To: design team
Subject: single-axis piezo stage for heavy optics

Builders of wafer inspection tools and large microscopes need to focus and shift heavy optics in steps far finer than a screw can give. We will make them a piezo nanopositioning stage with one axis, about 200 a year. It is a premium product: performance comes before cost.

**Performance**
- Closed-loop travel of 100 µm with loads up to 10 kg, lying flat or with the travel vertical.
- The full travel must be reachable from 10 to 40 °C. Tools are set up at 25 °C.
- Position resolved to 2 nm.
- First resonance along the travel at 400 Hz or more with a 1 kg optic.

**Surroundings**
- It steps and scans all day in clean-room air and is wiped with isopropanol. It must not shed particles or need maintenance in use.
- It fits in 250 x 250 x 60 mm, not counting the free cable, and weighs 6 kg at most.

**Fixed neighbours** (mm from the stage's centre, x across, y along the travel)
- Tool base, flat and stiff: M6 threads at x ±92.5, y -50, 10 and 70.
- Optic plate, flat and wider than its hole pattern: M6 screws at x ±26 and ±54, in rows at y 59.5, 1.5 and -63. Dowels of 6 mm at (38, 59.5) and (-42, -56.5), and of 8 mm at (-14, 1.5).
- Our controller: -20 to +130 V, 13W3 D-sub socket, 2 m of cable. Once unplugged, the stage must fall below 60 V within 10 s.

We are a precision instrument workshop. The volume pays for no dedicated moulds or dies, but a skilled fitter can spend some hours on each stage.

---

**What 400 Hz and 30 degrees ask for**

1. **Stiffness.** I allow 2.2 kg for the moving parts. With a 1 kg optic, 400 Hz needs 3.2 kg x (2π x 400)² = 20 N/µm between platform and base.
2. **Travel in hand.** The drive must cover 100 µm plus the drift of its zero over 15 °C either way, plus the sag under 10 kg.
3. **Pull on the drive.** With the travel vertical, 12.2 kg of optic and platform can pull 120 N away from the piezo stack. Ceramic bears little tension, so something must keep it squeezed.

**A direct push, inside the platform**

4. **No lever.** A bought stack of 16 x 16 x 110 mm grows 140 µm and has 85 N/µm. I estimate 35 N/µm for the whole chain with joints and frame. A third of that stack behind a 3:1 lever gives 255 / 9 = 28 N/µm, or about 19 with the same joints and frame, before the lever's own hinges. That is too soft.
5. **Stack length.** About 135 µm remain after losses, so 17 µm are spare at each end. A 90 mm stack would grow 115 µm and leave less than 8 µm at each end, which drift and sag would use up.
6. **Stack within the platform.** The optic's screw rows span 122.5 mm. Platform, stack and end caps in line would pass 250 mm. So the stack lies in a trough in the platform's back, and the body is 220 x 210 x 52 mm.

**A guide without friction**

7. **Four leaves cut from the body.** Rollers would bring friction, lubricant and wear particles. Instead, wire-cut slits leave a leaf at each corner of the platform, 20 mm long, 0.55 mm thick and 47 mm deep. Stress at full stroke is 3 x 71,700 x 0.55 x 0.135 / 20² = 40 MPa, about a quarter of the fatigue strength of 7075-T6 at 500 million cycles. Together the leaves resist the drive with only 0.28 N/µm.
8. **Aluminium 7075-T6.** Steel is 2.8 times as dense and would take the body far over 6 kg. Four 40 mm bores take about 0.7 kg off the platform.
9. **Drive at half the leaves' depth.** The leaves run from 4.5 to 51.5 mm above the base, and the stack's axis lies at 28 mm, so its push does not pitch the platform.
10. **Clearance by 0.5 mm steps.** The pad stands 0.5 mm proud of the frame, and the platform's back lies 0.5 mm above the base. A flat optic plate or base cannot bridge the two.

**Preload from springs, not from the leaves**

11. **Two coil springs pull the platform onto the stack.** Leaves that gave 2.1 kN within 0.3 mm would have to be 1.6 mm thick and would stand at 260 MPa before any travel. Spring plates round the stack would squeeze it, but would not hold the platform against it.
12. **Spring size.** The wire is 4.5 mm, the outside 22.5 mm, with 2.5 active coils: about 285 N/mm. Squeezed from 26.7 to 23 mm, each gives 1,050 N. The pair puts 2,100 / 256 = 8 MPa on the stack and adds 0.57 N/µm. At full stroke the wire bears about 770 MPa, 42% of the strength of oil-tempered chrome-silicon wire.
13. **Length sets the force.** Each tie screw is tightened home through a turned guide, whose sleeve stands on the cradle's ear. The fitter measures no force.

**Keeping the zero still**

14. **An Invar cradle.** If the stack's foot stood on aluminium, 139 mm of it, up to the adjuster's thread, would move the zero by about 3 µm a degree, or 45 µm over 15 °C. So the stack stands in an Invar U that hangs from the platform's top end. I estimate 0.7 µm a degree, 1.0 at worst.
15. **Domes and cones.** Hardened domed caps sit in a cone at each end, and keep bending out of the ceramic. The upper cone is in an M12 x 1 adjuster that sets the leaves straight under preload. A slot in the frame keeps the upper cap, and so the stack, from turning with it.
16. **Silicone bedding.** A 1 mm layer steadies the cradle's foot sideways and yields along the travel.

**Reading the platform itself**

17. **Capacitive plates.** A strain gauge on the stack misses what joints and frame give. A 10 N disturbance moves the platform 10/35 = 0.29 µm, but the stack only 10/85 = 0.12 µm. So a target on the platform faces a probe on the frame across 0.5 mm. The 12 mm electrode gives 2.0 pF.
18. **Overlap and stop.** The target's electrode is 2 mm larger all round, so a sideways offset does not read as travel. The 0.35 mm slit closes before the 0.5 mm gap can.
19. **Sensor carrier.** The probe sits on a separate block in a window through the frame, so the gap can be set against a shim. The window also lets the wire into the lower slit.

**High voltage**

20. **Bleed resistor.** 56 kΩ in the plug's hood and 100 µF in the stack bring 130 V to 60 V in 5.6 s x ln(130/60) = 4.3 s. Drive and sensor use coaxial contacts, and the body has its own earth core.

**Making 200 a year**

- Body: rough milled from plate, stress-relieved, finish milled, wire-cut last, nickel plated. Pocket corners of 5.5 mm let a 10 mm cutter through, and the slits run straight through.
- Cradle, seat and sensor carrier: milled. The cradle is plated; the seat is hardened and ground.
- End caps, adjuster and spring guides: turned. Domes and cones are hardened and ground.
- Springs: coiled, with ends closed and ground.
- Covers: laser-cut 5052 sheet, 1.5 mm, plated.
- Memory board: etched FR4. It joins the cable to stack and sensor.
- Bought: stack, sensor plates, screws, washers, spacers, lock nut, gland, plug with cable, earth tag, lead clip.

**Assembly**

1. Bond the target into the platform, and the seat into the cradle. Lay the cradle in from behind.
2. Bond the caps to the stack in a vee block. Lay the stack in with its leads shorted, and bring the adjuster down to it.
3. Fit springs, guides and tie screws. Tighten the screws by turns, and follow with the adjuster so that the slits stay open.
4. At 25 °C set the leaves straight and lock the adjuster. Pour the bedding and fit the top cover.
5. Bond the probe to its carrier, slide it in, set the gap and tighten.
6. Fit gland and cable. Solder board and earth tag outside the bay, then screw them down.
7. Fit the rear cover, cycle the stage and calibrate it at 25 °C with its 100 µm centred in the stroke, for upright use with the ordered end up and 5 kg on it.

**Check against the brief**

- 100 µm from 10 to 40 °C with 10 kg: to be tested. Estimated drift of 10.5 µm and sag of 100 / 35 = 2.9 µm fit into 17 µm. With the worst drift, 15 µm, they would not quite fit if the travel were centred without a load. So each stage for upright use is calibrated upright with 5 kg on it and its 100 µm centred in the stroke. Any load up to 10 kg then shifts it by at most 50 / 35 = 1.4 µm either way, and 15 + 1.4 = 16.4 µm fit, but so narrowly that drift, stiffness and stroke must be measured before release for upright use. The price is that each order must say which end stands up, and the buyer has still to be asked whether that suits.
- 10 kg, flat or upright: met at rest, since about 2 kN stay on the stack against the 120 N pull. Fast steps are to be tested.
- 2 nm: to be tested with the controller.
- 400 Hz with 1 kg: to be tested. √(35 x 10⁶ / 3.2) / 2π = 526 Hz, from the estimated stiffness.
- Size: met, 220 x 224 x 52 mm with the gland, within 250 x 250 x 60 mm.
- Mass: met, about 5 kg against 6 kg.
- Base and optic plate: met, with the hole patterns as given: six 6.6 mm holes for the base's M6 screws, and twelve M6 threads and three dowel holes for the optic.
- Controller: met for voltage, plug and cable length: -20 to +130 V, 13W3 and 2 m.
- Under 60 V within 10 s: met, 4.3 s.
- Clean room: to be tested. Nothing rubs in the guide, and body and covers are plated, but the carrier's end is bare aluminium and must be plated too. Isopropanol can run through the open slits to drive and sensor, so wiping has to be tried as well, and the insulation measured afterwards.
- No maintenance: to be tested. The leaves are lightly stressed; the stack's life is unproven.
- Moulds and dies: met, as every made piece is cut, turned, coiled, etched or poured in place.
- Fitter's hours: not timed. A trial build must show them.
- Cost: not costed.

**Trade-offs and open points**

- The slits are open, and one chip in them spoils the motion. The covers keep out dust but do not seal. This stays open: a guard over the slits is not in the model yet and must be designed before release.
- Position is held only under power.
- The sensor sits 17 mm beside the drive axis, which leaves room for the drive's leads. A yaw of 1 µrad therefore reads as 17 nm, so yaw must be measured along with the 2 nm.
- Heavy optics slow the stage: I estimate about 330 Hz with 6 kg.
- Opening the drive for service means calibrating again.

design.py (build123d, millimetres) builds the pieces and their assembly, and ends with product, the parts list, where each made piece names the folder of its shop programs. Its other words: bodies: what moves as one, the first standing still; joins: how the copies of a body hold; joints: a tree, each at 0 in the pose drawn; springs: their two ends; cables: drawn only; order: each copy with the way it comes from, and how far; show: about six seconds of the product at work; flexes: a piece that bends as the hinge; in_place: wound, tied or threaded where it sits; carries: the load of its use; yearly: how many are made in a year; spec: the ratings, loads, sizes and flows of such a product.

FILE: design.py
"""Single-axis piezo flexure stage: 100 um of closed-loop travel for loads to 10 kg."""
from math import radians, sin, tan

from build123d import *


# The body is drawn lying on its back: x across, y along the travel, z up from the mounting face.
LENGTH, WIDTH, THICK = 220, 210, 52
BAND_W, FRAME_Z, FLANGE_Z = 160, 51.5, 35
CORNER, BREAK = 10, 0.5
PAD_L, PAD_BREAK = 149, 0.3

# Flexure: two wire cuts leave a leaf at each corner of the platform
SLIT, LEAF_T, LEAF_L = 0.35, 0.55, 20
SIDE_X, END_Y = 69.5, 76.5  # middles of the side and end slits
INNER_Y = END_Y - SLIT - LEAF_T
START_D, START_X = 3, 35
START_HOLES = [(-START_X, END_Y), (START_X, END_Y), (-SIDE_X, 0), (SIDE_X, 0)]
WINDOW_X, WINDOW_W, WINDOW_R = -17, 38, 2
WINDOW_Y = (-86, -END_Y + SLIT / 2)

# Threads: size, pitch, full depth
PAD_THREAD = (6, 1, 12)
FLANGE_THREAD = (5, 0.8, 10)
TIE_THREAD = (6, 1, 12)
CARRIER_THREAD = (4, 0.7, 11)
SMALL_THREAD = (3, 0.5, 7.5)
GLAND_THREAD = (12, 1.5, 9)
ADJUSTER_D, ADJUSTER_PITCH = 12, 1
RUN_OUT = 3  # pitches of core hole under a blind thread
THREAD_BREAK = 0.3

# Load face: M6 threads and H7 holes for ISO 8734 dowels
BORE_D, BORE_X, BORE_Y = 40, 40, 30.5
BORES = [(i * BORE_X, j * BORE_Y) for i in (-1, 1) for j in (-1, 1)]
PAD_PAIR, PAD_ROWS = 28, (59.5, 1.5, -63)
PAD_HOLES = [(i * BORE_X + j * PAD_PAIR / 2, y) for y in PAD_ROWS for i in (-1, 1) for j in (-1, 1)]
DOWELS = {6: [(38, PAD_ROWS[0]), (-42, -56.5)], 8: [(-14, PAD_ROWS[1])]}
DOWEL_DEPTH = 10

# Flanges: counterbores for ISO 4762 M6 on ISO 7089 washers, and M5 threads for brackets
MOUNT_X, MOUNT_D, MOUNT_BORE, MOUNT_SINK = 92.5, 6.6, 13, 18
MOUNTS = [(i * MOUNT_X, y) for i in (-1, 1) for y in (-50, 10, 70)]
FLANGE_HOLES = [(i * MOUNT_X, y) for i in (-1, 1) for y in (30, 50)]
EDGE_HOLES = [(-28 + 30 * k, 10) for k in range(4)]  # y, z

# Back: an I-shaped cover lies in a recess, and the platform clears both it and the base
RECESS_X, RECESS_Y, RECESS_Z, STEM_X = 85, (60, 105), 3.5, 18.5
RELIEF_X, RELIEF_Y, RELIEF = 75, 81, 0.5
COVER_T, COVER_PLAY, M3_CLEAR = 1.5, 1, 3.4
COVER_SCREWS = [(x, y) for x in (-79, 79) for y in (-70, 70)] + [(-52, 98), (52, -98)]
POCKET_R = 5.5
AXIS_Z = 28  # drive and sensor act at half the depth of the leaves

# Cradle: an Invar U hangs by its ears from the platform's top end, and the stack stands in its foot. Invar and ceramic
# hardly grow with heat, so the zero moves 0.7 um a degree, where a stack that stood on aluminium would move it 3
CRADLE_W, CRADLE_T, CRADLE_SLOT, CRADLE_R, CRADLE_PLAY = 32, 18, 18, 3.2, 1
FOOT_Y, EAR_Y, EAR_X, EAR_HOLE, EAR_CHAMFER = (-62, -52), (65, 75), 30, 6.4, 2
NECK_X, NECK_Y = 13.5, (56, 60.5)  # an undercut keeps the ear flat as far as the trough's edge
CRADLE_HALF = [(CRADLE_W / 2, FOOT_Y[0], POCKET_R - CRADLE_PLAY), (CRADLE_W / 2, NECK_Y[0], 0), (NECK_X, NECK_Y[1], CRADLE_R),
               (NECK_X, EAR_Y[0], CRADLE_R), (EAR_X - EAR_CHAMFER, EAR_Y[0], 0), (EAR_X, EAR_Y[0] + EAR_CHAMFER, 0),
               (EAR_X, EAR_Y[1], 0), (CRADLE_SLOT / 2, EAR_Y[1], 0), (CRADLE_SLOT / 2, FOOT_Y[1], CRADLE_R)]  # x, y, radius
CRADLE_OUTLINE = CRADLE_HALF + [(-x, y, r) for x, y, r in CRADLE_HALF[::-1]]
TROUGH_W, TROUGH_Y, TROUGH_Z = CRADLE_W + 2 * CRADLE_PLAY, FOOT_Y[0] - CRADLE_PLAY, AXIS_Z + CRADLE_T / 2 + CRADLE_PLAY
EAR_POCKET_X, BEDDING_L = 34, 10

# Actuator, from the seat in the cradle up to the adjuster in the frame
SEAT_W, SEAT_B, SEAT_H, SEAT_CHAMFER = CRADLE_SLOT - 0.2, CRADLE_T, 7, CRADLE_R
CONE_D, CONE_ANGLE, CONE_RELIEF_D, CONE_RELIEF_L = 9.5, 120, 3, 4
CAP_T, CAP_H, DOME_R = 7, 9.5, 8
STACK_W, STACK_L, TAG_X, TAG_Z = 16, 110, 3, 4
KEY_W, KEY_Y = STACK_W + 0.2, 87  # this slot in the frame keeps the upper cap from turning with the adjuster
ADJUSTER_L, NOSE_D, NOSE_L, THREAD_LEAD = 24.5, 10.5, 4, 0.75
SOCKET_AF, SOCKET_L, SOCKET_PILOT, SOCKET_PILOT_L = 6.08, 5, 6.2, 7
NUT_AF, NUT_H, NUT_BORE, NUT_Y = 18, 6, 28, 100
CONE_DEPTH = CONE_D / 2 / tan(radians(CONE_ANGLE / 2))
CAP_RISE = CAP_H - CONE_DEPTH + DOME_R / sin(radians(CONE_ANGLE / 2)) - DOME_R  # cone's mouth to cap's back
STACK_Y = FOOT_Y[1] + SEAT_H + CAP_RISE
ADJUSTER_Y = STACK_Y + STACK_L + CAP_RISE
STROKE = 0.135  # open loop

# Preload: two screws clamp the guides on the cradle's ears. That squeezes each coil spring to its length and to 1050 N
TIES, TIE_L, TIE_CLEAR = (-24, 24), 45, 12
SPRING_WIRE, SPRING_OD, SPRING_COILS, SPRING_FREE, SPRING_L, SPRING_Y = 4.5, 22.5, 2.5, 26.7, 23, 80
WELL_D, WELL_SEAT_D, WELL_SEAT_L = 24, SPRING_OD + 0.3, 3  # only the dead end coils touch seat and pilot
GUIDE_D, GUIDE_RIM_T, GUIDE_PILOT_L, GUIDE_TAPER_L, GUIDE_SINK_D, GUIDE_SINK = 10, 3, 3, 5, 10.5, 6
GUIDE_PILOT_D, GUIDE_L = SPRING_OD - 2 * SPRING_WIRE - 0.3, SPRING_Y + SPRING_L - EAR_Y[1]
WASHER_M4, WASHER_M3 = (4.3, 9, 0.8), (3.2, 6, 0.4)  # bore, outside, thickness

# Top end: a cover in a recess shuts the spring wells and the adjuster, which is set at the factory
TOP_RECESS_L, TOP_RECESS_W, TOP_Y, TOP_SCREWS = 96, 32, LENGTH / 2 - RECESS_Z, (-42, 42)

# Sensor: the carrier fills the window and holds a guarded probe under the platform's larger target
CARRIER_PLAY, CARRIER_BREAK = 0.3, 0.4
CARRIER_W, CARRIER_TOP = WINDOW_W - 2 * CARRIER_PLAY, -END_Y - SLIT / 2
CARRIER_H, CARRIER_R = CARRIER_TOP - WINDOW_Y[0] - CARRIER_PLAY, WINDOW_R - CARRIER_PLAY
FOOT_H, FOOT_T, FOOT_HOLE, FOOT_SCREWS = 23, 6, 5, [(-11, -16.5), (11, -16.5)]
CARRIER_SCREWS = [(WINDOW_X + x, CARRIER_TOP + y) for x, y in FOOT_SCREWS]
PROBE_D, PROBE_ELECTRODE, TARGET_W, TARGET_ELECTRODE, SENSOR_T = 20, 12, 21, 16, 4
GUARD_GAP, FERRULE_D, FERRULE_L = 0.3, 2.5, 2
NEST_D, NEST_DEPTH, BOND = PROBE_D + 0.1, 0.5, 0.05
SENSOR_GAP = 0.5  # the end slit closes 0.15 before the gap does
PROBE_Y = CARRIER_TOP - NEST_DEPTH + BOND
TARGET_Y = PROBE_Y + 2 * SENSOR_T + SENSOR_GAP
NICHE_W, NICHE_Y, NICHE_Z = 35, (-85, TARGET_Y + BOND), AXIS_Z + TARGET_W / 2 + BOND  # its floor and end wall seat the target

# Wiring
BAY_X, BAY_Y, BAY_Z, SHELF_X = (-80, 9), (-102, -81), 22, (-3, 46)
DUCT_W, DUCT_Y, DUCT_X, DUCT_Z = 12, (-90, -50), 11, 12
EARTH_AT, EARTH_TAG_T, EARTH_BEND, EARTH_TAIL, EARTH_RISE = (38, -96), 0.3, 4.5, 6, 45
CLIP_AT, CLIP_D, CLIP_W, CLIP_T, CLIP_REACH = (22, -87.5), 3, 10, 1.2, 9.5
GLAND_X, GLAND_Y, GLAND_Z, GLAND_WELL = -100, -88, 12.5, 21  # the dome nut's flats stand clear of the edge
GLAND_AF, GLAND_H, CABLE_D = 14, 19, 6
BOARD_L, BOARD_W, BOARD_T, BOARD_R, BOARD_HOLE, BOARD_HOLE_X = 38, 19, 1.6, 4.5, 3.2, 14.5
BOARD_AT, SLEEVE_D, SLEEVE_L = (-59, sum(BAY_Y) / 2), 6, 3
BOARD_SCREWS = [(BOARD_AT[0] + i * BOARD_HOLE_X, BOARD_AT[1]) for i in (-1, 1)]
PAD_PITCH, PAD_ROW = 2.54, 6.5
CABLE_PADS = [(k * PAD_PITCH, PAD_ROW) for k in range(-5, 5)]
SENSOR_PADS = [(k * PAD_PITCH, -PAD_ROW) for k in (-4, -3, -2)]
STACK_PADS = [(k * PAD_PITCH, -PAD_ROW) for k in (3, 4)]

# Plug: D-sub of shell size B to IEC 60807, with 4-40 UNC jack screws
PLUG_AT, PLUG_W, PLUG_L, PLUG_H = (-90, 112), 54, 42, 15
SHELL_W, SHELL_H, SHELL_L, SHELL_R, SHELL_ANGLE, SHELL_T = 38.96, 8.36, 6, 2.5, 80, 0.4
JACK_PITCH, JACK_D, JACK_HEAD = 47.04, 2.84, 6
PIN_PITCH, PIN_ROWS, COAX_AT = 2.77, ((-3.9, -1.42), (-2.5, 1.42)), (-15.2, 8.3, 15.2)

GLAND_SEAT = Pos(GLAND_X, GLAND_Y, GLAND_Z) * Rot(0, -90, 0)
UP = (Align.CENTER, Align.CENTER, Align.MIN)
DOWN = (Align.CENTER, Align.CENTER, Align.MAX)

# Pockets in the back: x from and to, y from and to, floor
COVER_POCKETS = {
    "upper cover recess": ((-RECESS_X, RECESS_X), RECESS_Y, RECESS_Z),
    "lower cover recess": ((-RECESS_X, RECESS_X), (-RECESS_Y[1], -RECESS_Y[0]), RECESS_Z),
    "cover stem recess": ((-STEM_X, STEM_X), (-END_Y, END_Y), RECESS_Z + COVER_PLAY),
}
REAR_POCKETS = {
    "platform relief": ((-RELIEF_X, RELIEF_X), (-RELIEF_Y, RELIEF_Y), RELIEF),
    **COVER_POCKETS,
    "upper leaf relief": ((-RELIEF_X, RELIEF_X), (RECESS_Y[0], RELIEF_Y), RECESS_Z + COVER_PLAY),
    "lower leaf relief": ((-RELIEF_X, RELIEF_X), (-RELIEF_Y, -RECESS_Y[0]), RECESS_Z + COVER_PLAY),
    "actuator trough": ((-TROUGH_W / 2, TROUGH_W / 2), (TROUGH_Y, END_Y), TROUGH_Z),
    "ear pocket": ((-EAR_POCKET_X, EAR_POCKET_X), (EAR_Y[0], END_Y + CRADLE_PLAY), TROUGH_Z),
    "key slot": ((-KEY_W / 2, KEY_W / 2), (EAR_Y[0], KEY_Y), TROUGH_Z),
    "wiring bay": (BAY_X, BAY_Y, BAY_Z),
    "sensor niche": ((WINDOW_X - NICHE_W / 2, WINDOW_X + NICHE_W / 2), NICHE_Y, NICHE_Z),
    "lead duct": ((DUCT_X - DUCT_W / 2, DUCT_X + DUCT_W / 2), DUCT_Y, DUCT_Z),
    "shelf for clip and earth": (SHELF_X, BAY_Y, DUCT_Z),
}
# Wire cuts: the ends of their middle lines
SLITS = [((-SIDE_X, j * END_Y), (SIDE_X, j * END_Y)) for j in (-1, 1)]
SLITS += [((i * SIDE_X, -INNER_Y), (i * SIDE_X, INNER_Y)) for i in (-1, 1)]
SLITS += [((i * SIDE_X, j * INNER_Y), (i * (SIDE_X - LEAF_L), j * INNER_Y)) for i in (-1, 1) for j in (-1, 1)]


def tapped_hole(size, pitch, depth):
    CounterSinkHole(size / 2, size / 2 + THREAD_BREAK, depth, counter_sink_angle=90)
    Hole((size - pitch) / 2, depth + RUN_OUT * pitch)


def pocket_outline(xs, ys):
    with Locations((sum(xs) / 2, sum(ys) / 2)):
        RectangleRounded(xs[1] - xs[0], ys[1] - ys[0], POCKET_R)


def on_back(z, places):
    return Locations(*[Pos(x, y, z) * Rot(180, 0, 0) for x, y in places])


def on_front(z, places):
    return Locations(*[(x, y, z) for x, y in places])


def on_top(y, xs):
    return Locations(*[Pos(x, y, AXIS_Z) * Rot(-90, 0, 0) for x in xs])


def on_edge(side, places):
    return Locations(*[Pos(side * WIDTH / 2, y, z) * Rot(0, side * 90, 0) for y, z in places])


def make_body():
    with BuildPart() as body:
        # Flanges, raised band and pad
        with BuildSketch() as outline:
            Rectangle(WIDTH, LENGTH)
            chamfer(outline.vertices(), CORNER)
        extrude(amount=FLANGE_Z)
        chamfer(body.edges().filter_by(Plane.XY), BREAK)
        with Locations((0, 0, BREAK)):
            Box(BAND_W, LENGTH, FRAME_Z - BREAK, align=UP)
        chamfer(body.edges().group_by(Axis.Z)[-1], BREAK)
        with Locations((0, 0, FRAME_Z)):
            Box(2 * SIDE_X, PAD_L, THICK - FRAME_Z, align=UP)
        chamfer(body.edges().group_by(Axis.Z)[-1], PAD_BREAK)

        # Load face
        with on_front(THICK, BORES):
            CounterSinkHole(BORE_D / 2, BORE_D / 2 + BREAK, counter_sink_angle=90)
        with on_front(THICK, PAD_HOLES):
            tapped_hole(*PAD_THREAD)
        for d, places in DOWELS.items():
            with on_front(THICK, places):
                CounterSinkHole(d / 2, d / 2 + BREAK, DOWEL_DEPTH, counter_sink_angle=90)

        # Flanges
        with on_front(FLANGE_Z, MOUNTS):
            CounterSinkHole(MOUNT_BORE / 2, MOUNT_BORE / 2 + BREAK, MOUNT_SINK, counter_sink_angle=90)
            Hole(MOUNT_D / 2)
        with on_front(FLANGE_Z, FLANGE_HOLES):
            tapped_hole(*FLANGE_THREAD)
        for side in (-1, 1):
            with on_edge(side, EDGE_HOLES):
                tapped_hole(*FLANGE_THREAD)

        # Back
        for xs, ys, floor in REAR_POCKETS.values():
            with BuildSketch():
                pocket_outline(xs, ys)
            extrude(amount=floor, mode=Mode.SUBTRACT)
        with on_back(RECESS_Z, COVER_SCREWS):
            tapped_hole(*SMALL_THREAD)
        for z, small, large in ((BAY_Z, BOARD_SCREWS, CARRIER_SCREWS), (DUCT_Z, [EARTH_AT], [CLIP_AT])):
            with on_back(z, small):
                tapped_hole(*SMALL_THREAD)
            with on_back(z, large):
                tapped_hole(*CARRIER_THREAD)
        with on_edge(-1, [(GLAND_Y, GLAND_Z)]):
            CounterBoreHole((GLAND_THREAD[0] - GLAND_THREAD[1]) / 2, GLAND_WELL / 2, WIDTH / 2 + GLAND_X, WIDTH / 2 + BAY_X[0] + POCKET_R)
        with Locations(GLAND_SEAT):
            tapped_hole(*GLAND_THREAD)

        # Top end: cover recess, adjuster and spring wells
        with BuildSketch(Plane.XZ.offset(-TOP_Y)), Locations((0, AXIS_Z)):
            RectangleRounded(TOP_RECESS_L, TOP_RECESS_W, POCKET_R)
        extrude(amount=-RECESS_Z, mode=Mode.SUBTRACT)
        with on_top(TOP_Y, TOP_SCREWS):
            tapped_hole(*SMALL_THREAD)
        with on_top(TOP_Y, [0]):
            CounterBoreHole(ADJUSTER_D / 2, NUT_BORE / 2, TOP_Y - NUT_Y, TOP_Y - END_Y)
        with on_top(TOP_Y, TIES):
            Hole(WELL_D / 2, TOP_Y - SPRING_Y - WELL_SEAT_L)
            CounterBoreHole(TIE_CLEAR / 2, WELL_SEAT_D / 2, TOP_Y - SPRING_Y, TOP_Y - EAR_Y[1])
        with on_top(EAR_Y[0], TIES):
            tapped_hole(*TIE_THREAD)

        # Start holes, slits and sensor window
        with on_front(THICK, START_HOLES):
            Hole(START_D / 2)
        with BuildSketch():
            for (x0, y0), (x1, y1) in SLITS:
                SlotCenterPoint(((x0 + x1) / 2, (y0 + y1) / 2), (x1, y1), SLIT)
            with Locations((WINDOW_X, sum(WINDOW_Y) / 2)):
                RectangleRounded(WINDOW_W, WINDOW_Y[1] - WINDOW_Y[0], WINDOW_R)
        extrude(amount=THICK, mode=Mode.SUBTRACT)
    return body.part


def make_carrier():
    """Origin: on the foot's bearing face, in the middle of the face that takes the probe."""
    with BuildPart() as carrier:
        with BuildSketch():
            RectangleRounded(CARRIER_W, CARRIER_H, CARRIER_R, align=(Align.CENTER, Align.MAX))
        extrude(amount=FRAME_Z - BAY_Z)
        chamfer(carrier.edges().group_by(Axis.Z)[-1], CARRIER_BREAK)
        with BuildSketch():  # the holes' play lets the sensor gap be set against a shim
            RectangleRounded(CARRIER_W, FOOT_H, CARRIER_R, align=(Align.CENTER, Align.MAX))
            with Locations(*FOOT_SCREWS):
                Circle(FOOT_HOLE / 2, mode=Mode.SUBTRACT)
        extrude(amount=-FOOT_T)
        with Locations(Pos(0, 0, AXIS_Z - BAY_Z) * Rot(-90, 0, 0)):  # nest for the probe
            Hole(NEST_D / 2, NEST_DEPTH)
    return carrier.part


def make_cradle():
    """Drawn where it lies in the body, about the drive's axis."""
    with BuildPart() as cradle:
        with BuildSketch() as outline:
            Polygon(*[corner[:2] for corner in CRADLE_OUTLINE], align=None)
            for x, y, radius in CRADLE_OUTLINE:
                if radius:
                    fillet(outline.vertices().sort_by_distance((x, y))[0], radius)
        extrude(amount=CRADLE_T / 2, both=True)
        with Locations(*[Pos(x, EAR_Y[1]) * Rot(-90, 0, 0) for x in TIES]):
            Hole(EAR_HOLE / 2, EAR_Y[1] - EAR_Y[0])
    return cradle.part


def make_bedding():
    """Soft resin beside and under the cradle's foot: it steadies the foot sideways and yields along the travel."""
    with BuildPart() as bedding:
        Box(TROUGH_W, BEDDING_L, CRADLE_T + CRADLE_PLAY, align=UP)
        with Locations((0, 0, CRADLE_PLAY)):
            Box(CRADLE_W, BEDDING_L, CRADLE_T, align=UP, mode=Mode.SUBTRACT)
    return bedding.part


def cone_seat():
    """The dish in which a cap's dome centres itself."""
    CounterSinkHole(CONE_RELIEF_D / 2, CONE_D / 2, CONE_RELIEF_L, counter_sink_angle=CONE_ANGLE)


def make_seat():
    with BuildPart() as seat:
        Box(SEAT_W, SEAT_B, SEAT_H, align=UP)
        chamfer(seat.edges().filter_by(Axis.Y).group_by(Axis.Z)[0], SEAT_CHAMFER)  # clears the cradle's corners
        with Locations((0, 0, SEAT_H)):
            cone_seat()
    return seat.part


def make_cap():
    """As wide as the stack, so that a vee block centres the two while they are bonded."""
    with BuildPart() as cap:
        with Locations((0, 0, CAP_H - DOME_R)):
            Sphere(DOME_R)
        split(bisect_by=Plane.XY.offset(CAP_T))
        Box(STACK_W, STACK_W, CAP_T, align=UP)
    return cap.part


def make_adjuster():
    with BuildPart() as adjuster:
        with Locations((0, 0, NOSE_L)):
            Cylinder(ADJUSTER_D / 2, ADJUSTER_L - NOSE_L, align=UP)
        chamfer(adjuster.edges().filter_by(GeomType.CIRCLE), THREAD_LEAD)
        Cylinder(NOSE_D / 2, NOSE_L, align=UP)
        with Locations(Rot(180, 0, 0)):
            cone_seat()
        with BuildSketch(Plane.XY.offset(ADJUSTER_L)):  # for a 6 mm ISO 2936 hexagon key
            RegularPolygon(SOCKET_AF / 2, 6, major_radius=False)
        extrude(amount=-SOCKET_L, mode=Mode.SUBTRACT)
        with Locations((0, 0, ADJUSTER_L)):
            Hole(SOCKET_PILOT / 2, SOCKET_PILOT_L)
    return adjuster.part


def make_spring():
    return make_ring(SPRING_OD - 2 * SPRING_WIRE, SPRING_OD, SPRING_L)


def make_spring_guide():
    """The rim bears on the spring, the pilot centres its end coil, and the sleeve stands on the cradle's ear."""
    with BuildPart() as guide:
        Cylinder(SPRING_OD / 2, GUIDE_RIM_T, align=UP)
        Cylinder(GUIDE_PILOT_D / 2, GUIDE_PILOT_L, align=DOWN)
        with Locations((0, 0, -GUIDE_PILOT_L)):
            Cone(GUIDE_D / 2, GUIDE_PILOT_D / 2, GUIDE_TAPER_L, align=DOWN)
        Cylinder(GUIDE_D / 2, GUIDE_L, align=DOWN)
        with Locations((0, 0, GUIDE_RIM_T)):
            CounterBoreHole(EAR_HOLE / 2, GUIDE_SINK_D / 2, GUIDE_SINK)
    return guide.part


def make_top_cover():
    with BuildPart() as cover:
        with BuildSketch():
            RectangleRounded(TOP_RECESS_L, TOP_RECESS_W, POCKET_R)
            offset(amount=-COVER_PLAY)
            with Locations(*[(x, 0) for x in TOP_SCREWS]):
                Circle(M3_CLEAR / 2, mode=Mode.SUBTRACT)
        extrude(amount=COVER_T)
    return cover.part


def make_cover():
    with BuildPart() as cover:
        with BuildSketch():
            for xs, ys, _ in COVER_POCKETS.values():
                pocket_outline(xs, ys)
            offset(amount=-COVER_PLAY)
            with Locations(*COVER_SCREWS):
                Circle(M3_CLEAR / 2, mode=Mode.SUBTRACT)
        extrude(amount=COVER_T)
    return cover.part


def make_board():
    with BuildPart() as board:
        with BuildSketch():
            RectangleRounded(BOARD_L, BOARD_W, BOARD_R)
            with GridLocations(2 * BOARD_HOLE_X, 0, 2, 1):
                Circle(BOARD_HOLE / 2, mode=Mode.SUBTRACT)
        extrude(amount=BOARD_T)
    return board.part


# Bought parts


def make_stack_half(tags):
    # One stack that grows along its length: a half stays with the frame, a half goes with the platform
    with BuildPart() as half:
        Box(STACK_W, STACK_W, STACK_L / 2, align=UP)
        if tags:
            with Locations(*[(x, STACK_W / 2, TAG_Z) for x in (-TAG_X, TAG_X)]):
                Box(2, 2, 4)
    return half.part


def make_sensor_plate(face, electrode):
    """The electrode lies flush in the earthed case, which is its guard ring; a coaxial lead leaves by the ferrule."""
    with BuildPart() as plate:
        extrude(face, SENSOR_T)
        with BuildSketch(Plane.XY.offset(SENSOR_T)):
            Circle(electrode / 2 + GUARD_GAP)
            Circle(electrode / 2, mode=Mode.SUBTRACT)
        extrude(amount=-GUARD_GAP, mode=Mode.SUBTRACT)
        with Locations(Pos(0, face.bounding_box().max.Y, SENSOR_T / 2) * Rot(90, 0, 0)):
            Cylinder(FERRULE_D / 2, 2 * FERRULE_L)
    return plate.part


def make_probe():
    return make_sensor_plate(Circle(PROBE_D / 2), PROBE_ELECTRODE)


def make_target():
    return make_sensor_plate(Rectangle(TARGET_W, TARGET_W), TARGET_ELECTRODE)


def make_ring(bore, outside, thick):
    with BuildPart() as ring:
        Cylinder(outside / 2, thick, align=UP)
        Hole(bore / 2)
    return ring.part


def make_screw(size, length, head_d, head_h, key, button=False):
    with BuildPart() as screw:
        Cylinder(head_d / 2, head_h, align=UP)
        fillet(screw.edges().group_by(Axis.Z)[-1], (0.8 if button else 0.1) * head_h)
        Cylinder(size / 2, length, align=DOWN)
        with BuildSketch(Plane.XY.offset(head_h)):
            RegularPolygon(key / 2, 6, major_radius=False)
        extrude(amount=-0.6 * head_h, mode=Mode.SUBTRACT)
    return screw.part


def make_lock_nut():
    with BuildPart() as nut:
        with BuildSketch():
            RegularPolygon(NUT_AF / 2, 6, major_radius=False)
            Circle(ADJUSTER_D / 2, mode=Mode.SUBTRACT)
        extrude(amount=NUT_H)
    return nut.part


def make_earth_tag():
    with BuildPart() as tag:
        with BuildSketch():
            Circle(2.75)
            Rectangle(EARTH_BEND, 3, align=(Align.MIN, Align.CENTER))
            Circle(1.6, mode=Mode.SUBTRACT)
        extrude(amount=EARTH_TAG_T)
        with BuildSketch(Pos(EARTH_BEND, 0) * Rot(0, -EARTH_RISE, 0)):
            Rectangle(EARTH_TAIL, 3, align=(Align.MIN, Align.CENTER))
            with Locations((EARTH_TAIL, 0)):
                Circle(1.5)
                Circle(0.7, mode=Mode.SUBTRACT)
        extrude(amount=EARTH_TAG_T)
    return tag.part


def make_clip():
    """Origin: under the screw; drawn shut."""
    with BuildPart() as clip:
        with BuildSketch(Plane.XZ):
            with Locations((-CLIP_REACH, 0)):
                Rectangle(CLIP_REACH + CLIP_W / 2, 2 * CLIP_T, align=Align.MIN)
            with Locations((-CLIP_REACH, CLIP_D / 2 + CLIP_T)):
                Circle(CLIP_D / 2 + CLIP_T)
                Circle(CLIP_D / 2, mode=Mode.SUBTRACT)
        extrude(amount=CLIP_W / 2, both=True)
        Hole(2.2)
    return clip.part


def make_gland():
    with BuildPart() as gland:
        Cylinder(GLAND_AF / 2 - 0.3, GLAND_H, align=UP)
        fillet(gland.edges().group_by(Axis.Z)[-1], 3)
        for z, height in ((0, 4.6), (5.6, 6.5)):  # body and dome nut
            with BuildSketch(Plane.XY.offset(z)):
                RegularPolygon(GLAND_AF / 2, 6, major_radius=False)
            extrude(amount=height)
        Cylinder(GLAND_THREAD[0] / 2, 6, align=DOWN)
        Hole(CABLE_D / 2)
    return gland.part


def make_plug():
    """Drive, probe and target end inside coaxial contacts, where no finger reaches a charged stack; earth has a pin and the shell."""
    with BuildPart() as plug:
        with BuildSketch() as hood:
            Polygon((0, -8), (18, -PLUG_W / 2), (PLUG_L, -PLUG_W / 2), (PLUG_L, PLUG_W / 2), (18, PLUG_W / 2), (0, 8), align=None)
            fillet(hood.vertices(), 2)
        extrude(amount=PLUG_H / 2, both=True)
        fillet(plug.edges().filter_by(Plane.XY), 1.5)
        with BuildSketch(Plane.YZ.offset(PLUG_L)):
            with BuildSketch() as hollow:
                Trapezoid(SHELL_W + 2 * SHELL_R * (1 / tan(radians(SHELL_ANGLE / 2)) - 1), SHELL_H, SHELL_ANGLE)
                fillet(hollow.vertices(), SHELL_R)
            offset(amount=SHELL_T)
            add(hollow.sketch, mode=Mode.SUBTRACT)
            with Locations(*PIN_ROWS), GridLocations(PIN_PITCH, 0, 5, 1):
                Circle(0.5)
            with Locations(*[(x, 0) for x in COAX_AT]):
                Circle(2.4)
                Circle(1.9, mode=Mode.SUBTRACT)
        extrude(amount=SHELL_L)
        for x, d, length in ((PLUG_L, JACK_D, 4), (2, JACK_HEAD, 18)):  # the jack screws' tips and heads
            with BuildSketch(Plane.YZ.offset(x)), GridLocations(JACK_PITCH, 0, 2, 1):
                Circle(d / 2)
            extrude(amount=length)
    return plug.part


STAND = Pos(0, THICK, LENGTH / 2) * Rot(90, 0, 0)  # the stage stands on its lower end


def upright(x, y, down=False):
    return STAND * Pos(x, y, AXIS_Z) * Rot(-90, 180 * down, 0)


def from_behind(x, y, z):
    return STAND * Pos(x, y, z) * Rot(180, 0, 0)


def spot(x, y, z):
    return [x, THICK - z, y + LENGTH / 2]


BOARD_Z = BAY_Z - SLEEVE_L
COVER_Z = RECESS_Z - COVER_T

if __name__ == "__main__":
    cap, spring, guide, tie_screw = make_cap(), make_spring(), make_spring_guide(), make_screw(6, TIE_L, 10, 6, 5)
    sleeve, washer, carrier_screw = make_ring(BOARD_HOLE, SLEEVE_D, SLEEVE_L), make_ring(*WASHER_M4), make_screw(4, 16, 7, 4, 3)
    board_screw, cover_screw = make_screw(3, 10, 5.7, 1.65, 2, button=True), make_screw(3, 8, 5.7, 1.65, 2, button=True)
    assembly = Compound(children=[
        STAND * make_body(),  # Body-1
        STAND * Pos(0, 0, AXIS_Z) * make_cradle(),  # Cradle-1
        from_behind(0, TROUGH_Y + POCKET_R + BEDDING_L / 2, TROUGH_Z) * make_bedding(),  # Bedding-1
        upright(0, FOOT_Y[1]) * make_seat(),  # Seat-1
        upright(0, STACK_Y, down=True) * cap,  # End cap-1
        upright(0, STACK_Y) * make_stack_half(tags=False),  # Piezo stack tip-1
        upright(0, STACK_Y + STACK_L / 2) * make_stack_half(tags=True),  # Piezo stack-1
        upright(0, STACK_Y + STACK_L) * cap,  # End cap-2
        upright(0, ADJUSTER_Y) * make_adjuster(),  # Adjuster-1
        upright(0, NUT_Y) * make_lock_nut(),  # Lock nut-1
        *[upright(x, SPRING_Y) * spring for x in TIES],  # Preload spring
        *[upright(x, SPRING_Y + SPRING_L) * guide for x in TIES],  # Spring guide
        *[upright(x, SPRING_Y + SPRING_L + GUIDE_RIM_T - GUIDE_SINK) * tie_screw for x in TIES],  # Tie screw
        upright(0, TOP_Y) * make_top_cover(),  # Top cover-1
        *[upright(x, TOP_Y + COVER_T) * cover_screw for x in TOP_SCREWS],  # Top screw
        STAND * Pos(WINDOW_X, CARRIER_TOP, BAY_Z) * make_carrier(),  # Sensor carrier-1
        upright(WINDOW_X, PROBE_Y) * make_probe(),  # Sensor probe-1
        upright(WINDOW_X, TARGET_Y, down=True) * make_target(),  # Sensor target-1
        *[from_behind(x, y, BAY_Z - FOOT_T) * washer for x, y in CARRIER_SCREWS],  # Carrier washer
        *[from_behind(x, y, BAY_Z - FOOT_T - WASHER_M4[2]) * carrier_screw for x, y in CARRIER_SCREWS],  # Carrier screw
        *[from_behind(x, y, BAY_Z) * sleeve for x, y in BOARD_SCREWS],  # Board sleeve
        from_behind(*BOARD_AT, BOARD_Z) * make_board(),  # Memory board-1
        *[from_behind(x, y, BOARD_Z - BOARD_T) * board_screw for x, y in BOARD_SCREWS],  # Board screw
        from_behind(*EARTH_AT, DUCT_Z) * Rot(0, 0, 180) * make_earth_tag(),  # Earth tag-1
        from_behind(*EARTH_AT, DUCT_Z - EARTH_TAG_T) * make_ring(*WASHER_M3),  # Toothed washer-1
        from_behind(*EARTH_AT, DUCT_Z - EARTH_TAG_T - WASHER_M3[2]) * make_screw(3, 6, 5.7, 1.65, 2, button=True),  # Earth screw-1
        from_behind(*CLIP_AT, DUCT_Z) * make_clip(),  # Lead clip-1
        from_behind(*CLIP_AT, DUCT_Z - 2 * CLIP_T) * make_screw(4, 10, 7.6, 2.2, 2.5, button=True),  # Clip screw-1
        STAND * GLAND_SEAT * make_gland(),  # Cable gland-1
        STAND * Pos(0, 0, COVER_Z) * make_cover(),  # Rear cover-1
        *[from_behind(x, y, COVER_Z) * cover_screw for x, y in COVER_SCREWS],  # Cover screw
        Pos(*PLUG_AT, PLUG_H / 2) * make_plug(),  # Plug-1
    ])


def copies(name, first, last):
    return [f"{name}-{k}" for k in range(first, last + 1)]


def put(names, way, travel):
    return {"put": names, "from": way, "travel": travel}


def thread(male, size, pitch, z0, z1):
    return [{"male": male, "d": size, "pitch": pitch, "from": [0, 0, z0], "to": [0, 0, z1]}]


def stainless(name):
    return {"bought": name, "material": "stainless steel", "finish": "stainless steel"}


def board_pad(x, y):
    return ["frame", spot(BOARD_AT[0] + x, BOARD_AT[1] - y, BOARD_Z - BOARD_T), [0, -1, 0]]


def lead(finish, start, way, *via, pad, on="frame", d=1):
    return {"d": d, "finish": finish, "through": [[on, spot(*start), way], *[["frame", spot(*p), w] for p, w in via], board_pad(*pad)]}


BEHIND, ABOVE, BELOW, LEFT, RIGHT = [0, 1, 0], [0, 0, 1], [0, 0, -1], [-1, 0, 0], [1, 0, 0]
LEAD_Z, LEAD_Y = 8, -98  # the leads' run through the bay
CLIP_X, CLIP_Z = CLIP_AT[0] - CLIP_REACH, DUCT_Z - CLIP_T - CLIP_D / 2
EYE_RISE = EARTH_TAIL * sin(radians(EARTH_RISE))
EYE = (EARTH_AT[0] - EARTH_BEND - EYE_RISE / tan(radians(EARTH_RISE)), EARTH_AT[1], DUCT_Z - EYE_RISE)
PIEZO = {"bought": "multilayer piezo stack actuator 16 x 16 x 110 with ceramic end plates, -20 to 130 V, 140 um, 85 N/um, 100 uF, 2 W",
         "material": "ceramic PZT", "finish": "dark green plastic", "grams": 108}
SENSOR = {"material": "aluminium", "finish": "aluminium", "grams": 4}

product = {
    "name": "Piezo flexure nanopositioning stage",
    "yearly": 200,
    "pieces": {
        "Body": {"folder": "body", "material": "aluminium 7075-T6", "finish": "nickel",
                 "threads": [{"male": False, "d": ADJUSTER_D, "pitch": ADJUSTER_PITCH, "from": [0, NUT_Y, AXIS_Z], "to": [0, KEY_Y, AXIS_Z]}]},
        "Sensor carrier": {"folder": "carrier", "material": "aluminium 6061-T6", "finish": "aluminium"},
        "Cradle": {"folder": "cradle", "material": "nickel alloy Invar", "finish": "nickel"},
        "Bedding": {"folder": "bedding", "material": "silicone", "finish": "grey rubber"},
        "Seat": {"folder": "seat", "material": "stainless steel 440C", "finish": "stainless steel"},
        "End cap": {"folder": "cap", "material": "stainless steel 440C", "finish": "stainless steel"},
        "Adjuster": {"folder": "adjuster", "material": "stainless steel 440C", "finish": "stainless steel",
                     "threads": thread(True, ADJUSTER_D, ADJUSTER_PITCH, NOSE_L, ADJUSTER_L)},
        "Preload spring": {"folder": "spring", "material": "spring steel", "finish": "zinc steel"},
        "Spring guide": {"folder": "guide", "material": "stainless steel 303", "finish": "stainless steel"},
        "Top cover": {"folder": "top_cover", "material": "aluminium 5052-H32", "finish": "nickel"},
        "Rear cover": {"folder": "cover", "material": "aluminium 5052-H32", "finish": "nickel"},
        "Memory board": {"folder": "board", "material": "FR4", "finish": "green plastic"},
        "Piezo stack": PIEZO,
        "Piezo stack tip": PIEZO,
        "Sensor probe": {"bought": "capacitive position sensor, probe plate 20 x 4, electrode 12 in a guard ring, 2 pF at 0.5 mm, coaxial lead", **SENSOR},
        "Sensor target": {"bought": "capacitive position sensor, target plate 21 x 21 x 4, electrode 16 in a guard ring, coaxial lead", **SENSOR},
        "Tie screw": stainless("ISO4762 M6x45"),
        "Lock nut": {**stainless("thin nut ISO 8675 M12 x 1"), "grams": 8, "threads": thread(False, ADJUSTER_D, ADJUSTER_PITCH, 0, NUT_H)},
        "Top screw": stainless("ISO7380 M3x8"),
        "Carrier screw": stainless("ISO4762 M4x16"),
        "Carrier washer": stainless("ISO7089 M4"),
        "Board screw": stainless("ISO7380 M3x10"),
        "Board sleeve": {"bought": "aluminium round spacer M3 x 3, plain, outside 6", "material": "aluminium", "finish": "aluminium", "grams": 0.16},
        "Earth tag": {"bought": "solder tag M3, tail bent up 45 deg", "material": "brass, tinned", "finish": "tinned", "grams": 0.1},
        "Toothed washer": {**stainless("toothed lock washer DIN 6797 J, M3"), "grams": 0.05},
        "Earth screw": stainless("ISO7380 M3x6"),
        "Lead clip": {"bought": "nylon cable clamp for a 3 mm bundle, one M4 hole", "material": "pa6", "finish": "black plastic", "grams": 0.5},
        "Clip screw": stainless("ISO7380 M4x10"),
        "Cover screw": stainless("ISO7380 M3x8"),
        "Cable gland": {"bought": "brass cable gland M12 x 1.5, cable 3 to 6.5 mm, IP68", "material": "brass", "finish": "nickel",
                        "grams": 15, "threads": thread(True, *GLAND_THREAD[:2], 0, -6)},
        # Three coaxial contacts: drive, probe, target. Six of the ten pins: earth, reference, 5 V, its return, clock, data.
        # The resistor takes the unplugged stack under 60 V in 5 s; in the hood, its heat stays away from the sensor
        "Plug": {"bought": "D-sub plug DB-13W3 in metal hood with jack screws and a 56k 1 W bleed resistor, 250 V, "
                           "with 2 m of screened cable: three coaxial leads, five cores and earth", "material": "zinc", "finish": "nickel", "grams": 80},
    },
    # Body-1 is frame and platform in one: its middle moves with the copies listed under platform
    "bodies": {"frame": ["Body-1"],
               "platform": ["Piezo stack tip-1", "End cap-1", "Seat-1", "Cradle-1", "Bedding-1", "Sensor target-1",
                            *copies("Tie screw", 1, 2), *copies("Spring guide", 1, 2)]},
    "joins": [
        ["Seat-1", "Cradle-1", "glue"],
        ["Bedding-1", "Cradle-1", "glue"],
        ["Bedding-1", "Body-1", "glue"],
        ["End cap-1", "Piezo stack tip-1", "glue"],
        ["End cap-2", "Piezo stack-1", "glue"],
        ["Sensor probe-1", "Sensor carrier-1", "glue"],
        ["Sensor target-1", "Body-1", "glue"],
    ],
    # Nothing slides: four leaves and two coil springs flex. The drive's voltage limits bound the stroke, and a knock ends at the slits' walls
    "joints": [{"name": "travel", "type": "slide", "on": "frame", "moves": "platform", "at": spot(0, 0, AXIS_Z), "axis": BELOW,
                "range": [0, STROKE], "flexes": "Body-1"}],
    "springs": [{"copy": f"Preload spring-{k}", "from": ["frame", spot(x, SPRING_Y, AXIS_Z)],
                 "to": ["platform", spot(x, SPRING_Y + SPRING_L, AXIS_Z)]} for k, x in enumerate(TIES, 1)],
    "order": [
        {"put": ["Body-1"]},
        put(["Sensor target-1"], BEHIND, 45),
        {"group": "cradle", "steps": [{"put": ["Cradle-1"]}, put(["Seat-1"], BEHIND, 25)]},
        put(["@cradle"], BEHIND, 45),
        {"group": "actuator", "steps": [{"put": ["Piezo stack-1", "Piezo stack tip-1"]}, put(["End cap-1"], BELOW, 10), put(["End cap-2"], ABOVE, 10)]},
        {"put": ["@actuator"], "path": [[0, 0, 1.6], [0, 45, 0]]},
        put(["Adjuster-1"], ABOVE, 35),
        *[put(copies(name, 1, 2), ABOVE, 60) for name in ("Preload spring", "Spring guide", "Tie screw")],
        put(["Lock nut-1"], ABOVE, 15),  # once the adjuster has set the leaves straight under the preload
        {"put": ["Bedding-1"], "in_place": "poured"},
        put(["Top cover-1"], ABOVE, 15),
        put(copies("Top screw", 1, 2), ABOVE, 15),
        {"group": "probe", "steps": [{"put": ["Sensor carrier-1"]}, put(["Sensor probe-1"], ABOVE, 10)]},
        *[put(names, BEHIND, 60) for names in (["@probe"], copies("Carrier washer", 1, 2), copies("Carrier screw", 1, 2))],
        put(["Cable gland-1"], LEFT, 15),
        put(["Plug-1"], ABOVE, 20),  # the free end of its cable goes in through the gland
        # Board and tag are soldered outside the bay, on the slack of their leads, and then screwed down
        *[put(names, BEHIND, 30) for names in (copies("Board sleeve", 1, 2), ["Memory board-1"], copies("Board screw", 1, 2), ["Earth tag-1"],
                                               ["Toothed washer-1"], ["Earth screw-1"], ["Lead clip-1"], ["Clip screw-1"])],
        put(["Rear cover-1"], BEHIND, 15),
        put(copies("Cover screw", 1, len(COVER_SCREWS)), BEHIND, 15),
    ],
    "cables": [
        {"d": CABLE_D, "finish": "grey rubber", "through": [
            ["frame", spot(BAY_X[0], GLAND_Y, GLAND_Z), LEFT], ["frame", spot(GLAND_X - GLAND_H, GLAND_Y, GLAND_Z), LEFT],
            ["frame", [-145, 75, 14], BEHIND], ["frame", [-105, PLUG_AT[1], PLUG_H / 2], RIGHT], ["frame", [*PLUG_AT, PLUG_H / 2], RIGHT]]},
        *[lead("grey rubber", (BAY_X[0], GLAND_Y, GLAND_Z), RIGHT, pad=pad) for pad in CABLE_PADS],
        {"d": 1.5, "finish": "green and yellow rubber", "through": [
            ["frame", spot(BAY_X[0], GLAND_Y, GLAND_Z), RIGHT], ["frame", spot(-40, LEAD_Y, LEAD_Z - 2), RIGHT],
            ["frame", spot(CLIP_X, LEAD_Y, LEAD_Z - 2), RIGHT], ["frame", spot(*EYE), RIGHT]]},
        # The drive's leads are sleeved, and have a duct and a clip of their own
        *[lead(finish, (i * TAG_X, STACK_Y + STACK_L / 2 + TAG_Z, AXIS_Z - STACK_W / 2 - 1), BEHIND,
               *[((CLIP_X + 0.7 * i, y, CLIP_Z), BELOW) for y in (DUCT_Y[1], CLIP_AT[1] - CLIP_W / 2)],
               *[((x, LEAD_Y + 1 - 0.7 * i, CLIP_Z), LEFT) for x in (0, -36)], pad=pad, d=1.4)
          for finish, i, pad in zip(("black rubber", "red rubber"), (-1, 1), STACK_PADS)],
        *[lead("white rubber", (WINDOW_X, y, AXIS_Z - size / 2 - FERRULE_L), BEHIND, ((-32, -83, z), LEFT), pad=pad, on=body, d=1.4)
          for body, y, size, z, pad in (("frame", PROBE_Y + SENSOR_T / 2, PROBE_D, LEAD_Z, SENSOR_PADS[2]),
                                        ("platform", TARGET_Y - SENSOR_T / 2, TARGET_W, LEAD_Z - 2, SENSOR_PADS[0]))],
    ],
    "show": [{"move": {"travel": share * STROKE}, "seconds": 1.5} for share in (1, 0, 0.5, 0)],
    "carries": [{"on": ["Body-1"], "newtons": 100}],
    # Set at 25 C, the zero moves 10 um at either end of range_c, and the stroke has 17 um to spare each way
    "spec": {"size": [None, None, LENGTH], "grams": 5000, "volts": 130, "watts": 2, "range_c": [10, 40],
             "loads": [{"on": "Body-1", "newtons": 100, "way": BELOW, "at": spot(0, 0, THICK)}],
             "mates": [["Body-1", "M6", spot(*PAD_HOLES[0], THICK), [0, -1, 0]],
                       *[["Body-1", f"dowel {d} H7", spot(*places[0], THICK), [0, -1, 0]] for d, places in DOWELS.items()],
                       ["Body-1", "flange for six cap screws", spot(*MOUNTS[0], 0), BEHIND],
                       ["Body-1", "M5", spot(*FLANGE_HOLES[0], FLANGE_Z), [0, -1, 0]],
                       *[["Body-1", "M5", spot(i * WIDTH / 2, *EDGE_HOLES[0]), [i, 0, 0]] for i in (-1, 1)],
                       ["Plug-1", "D-sub DB-13W3"]]},
}
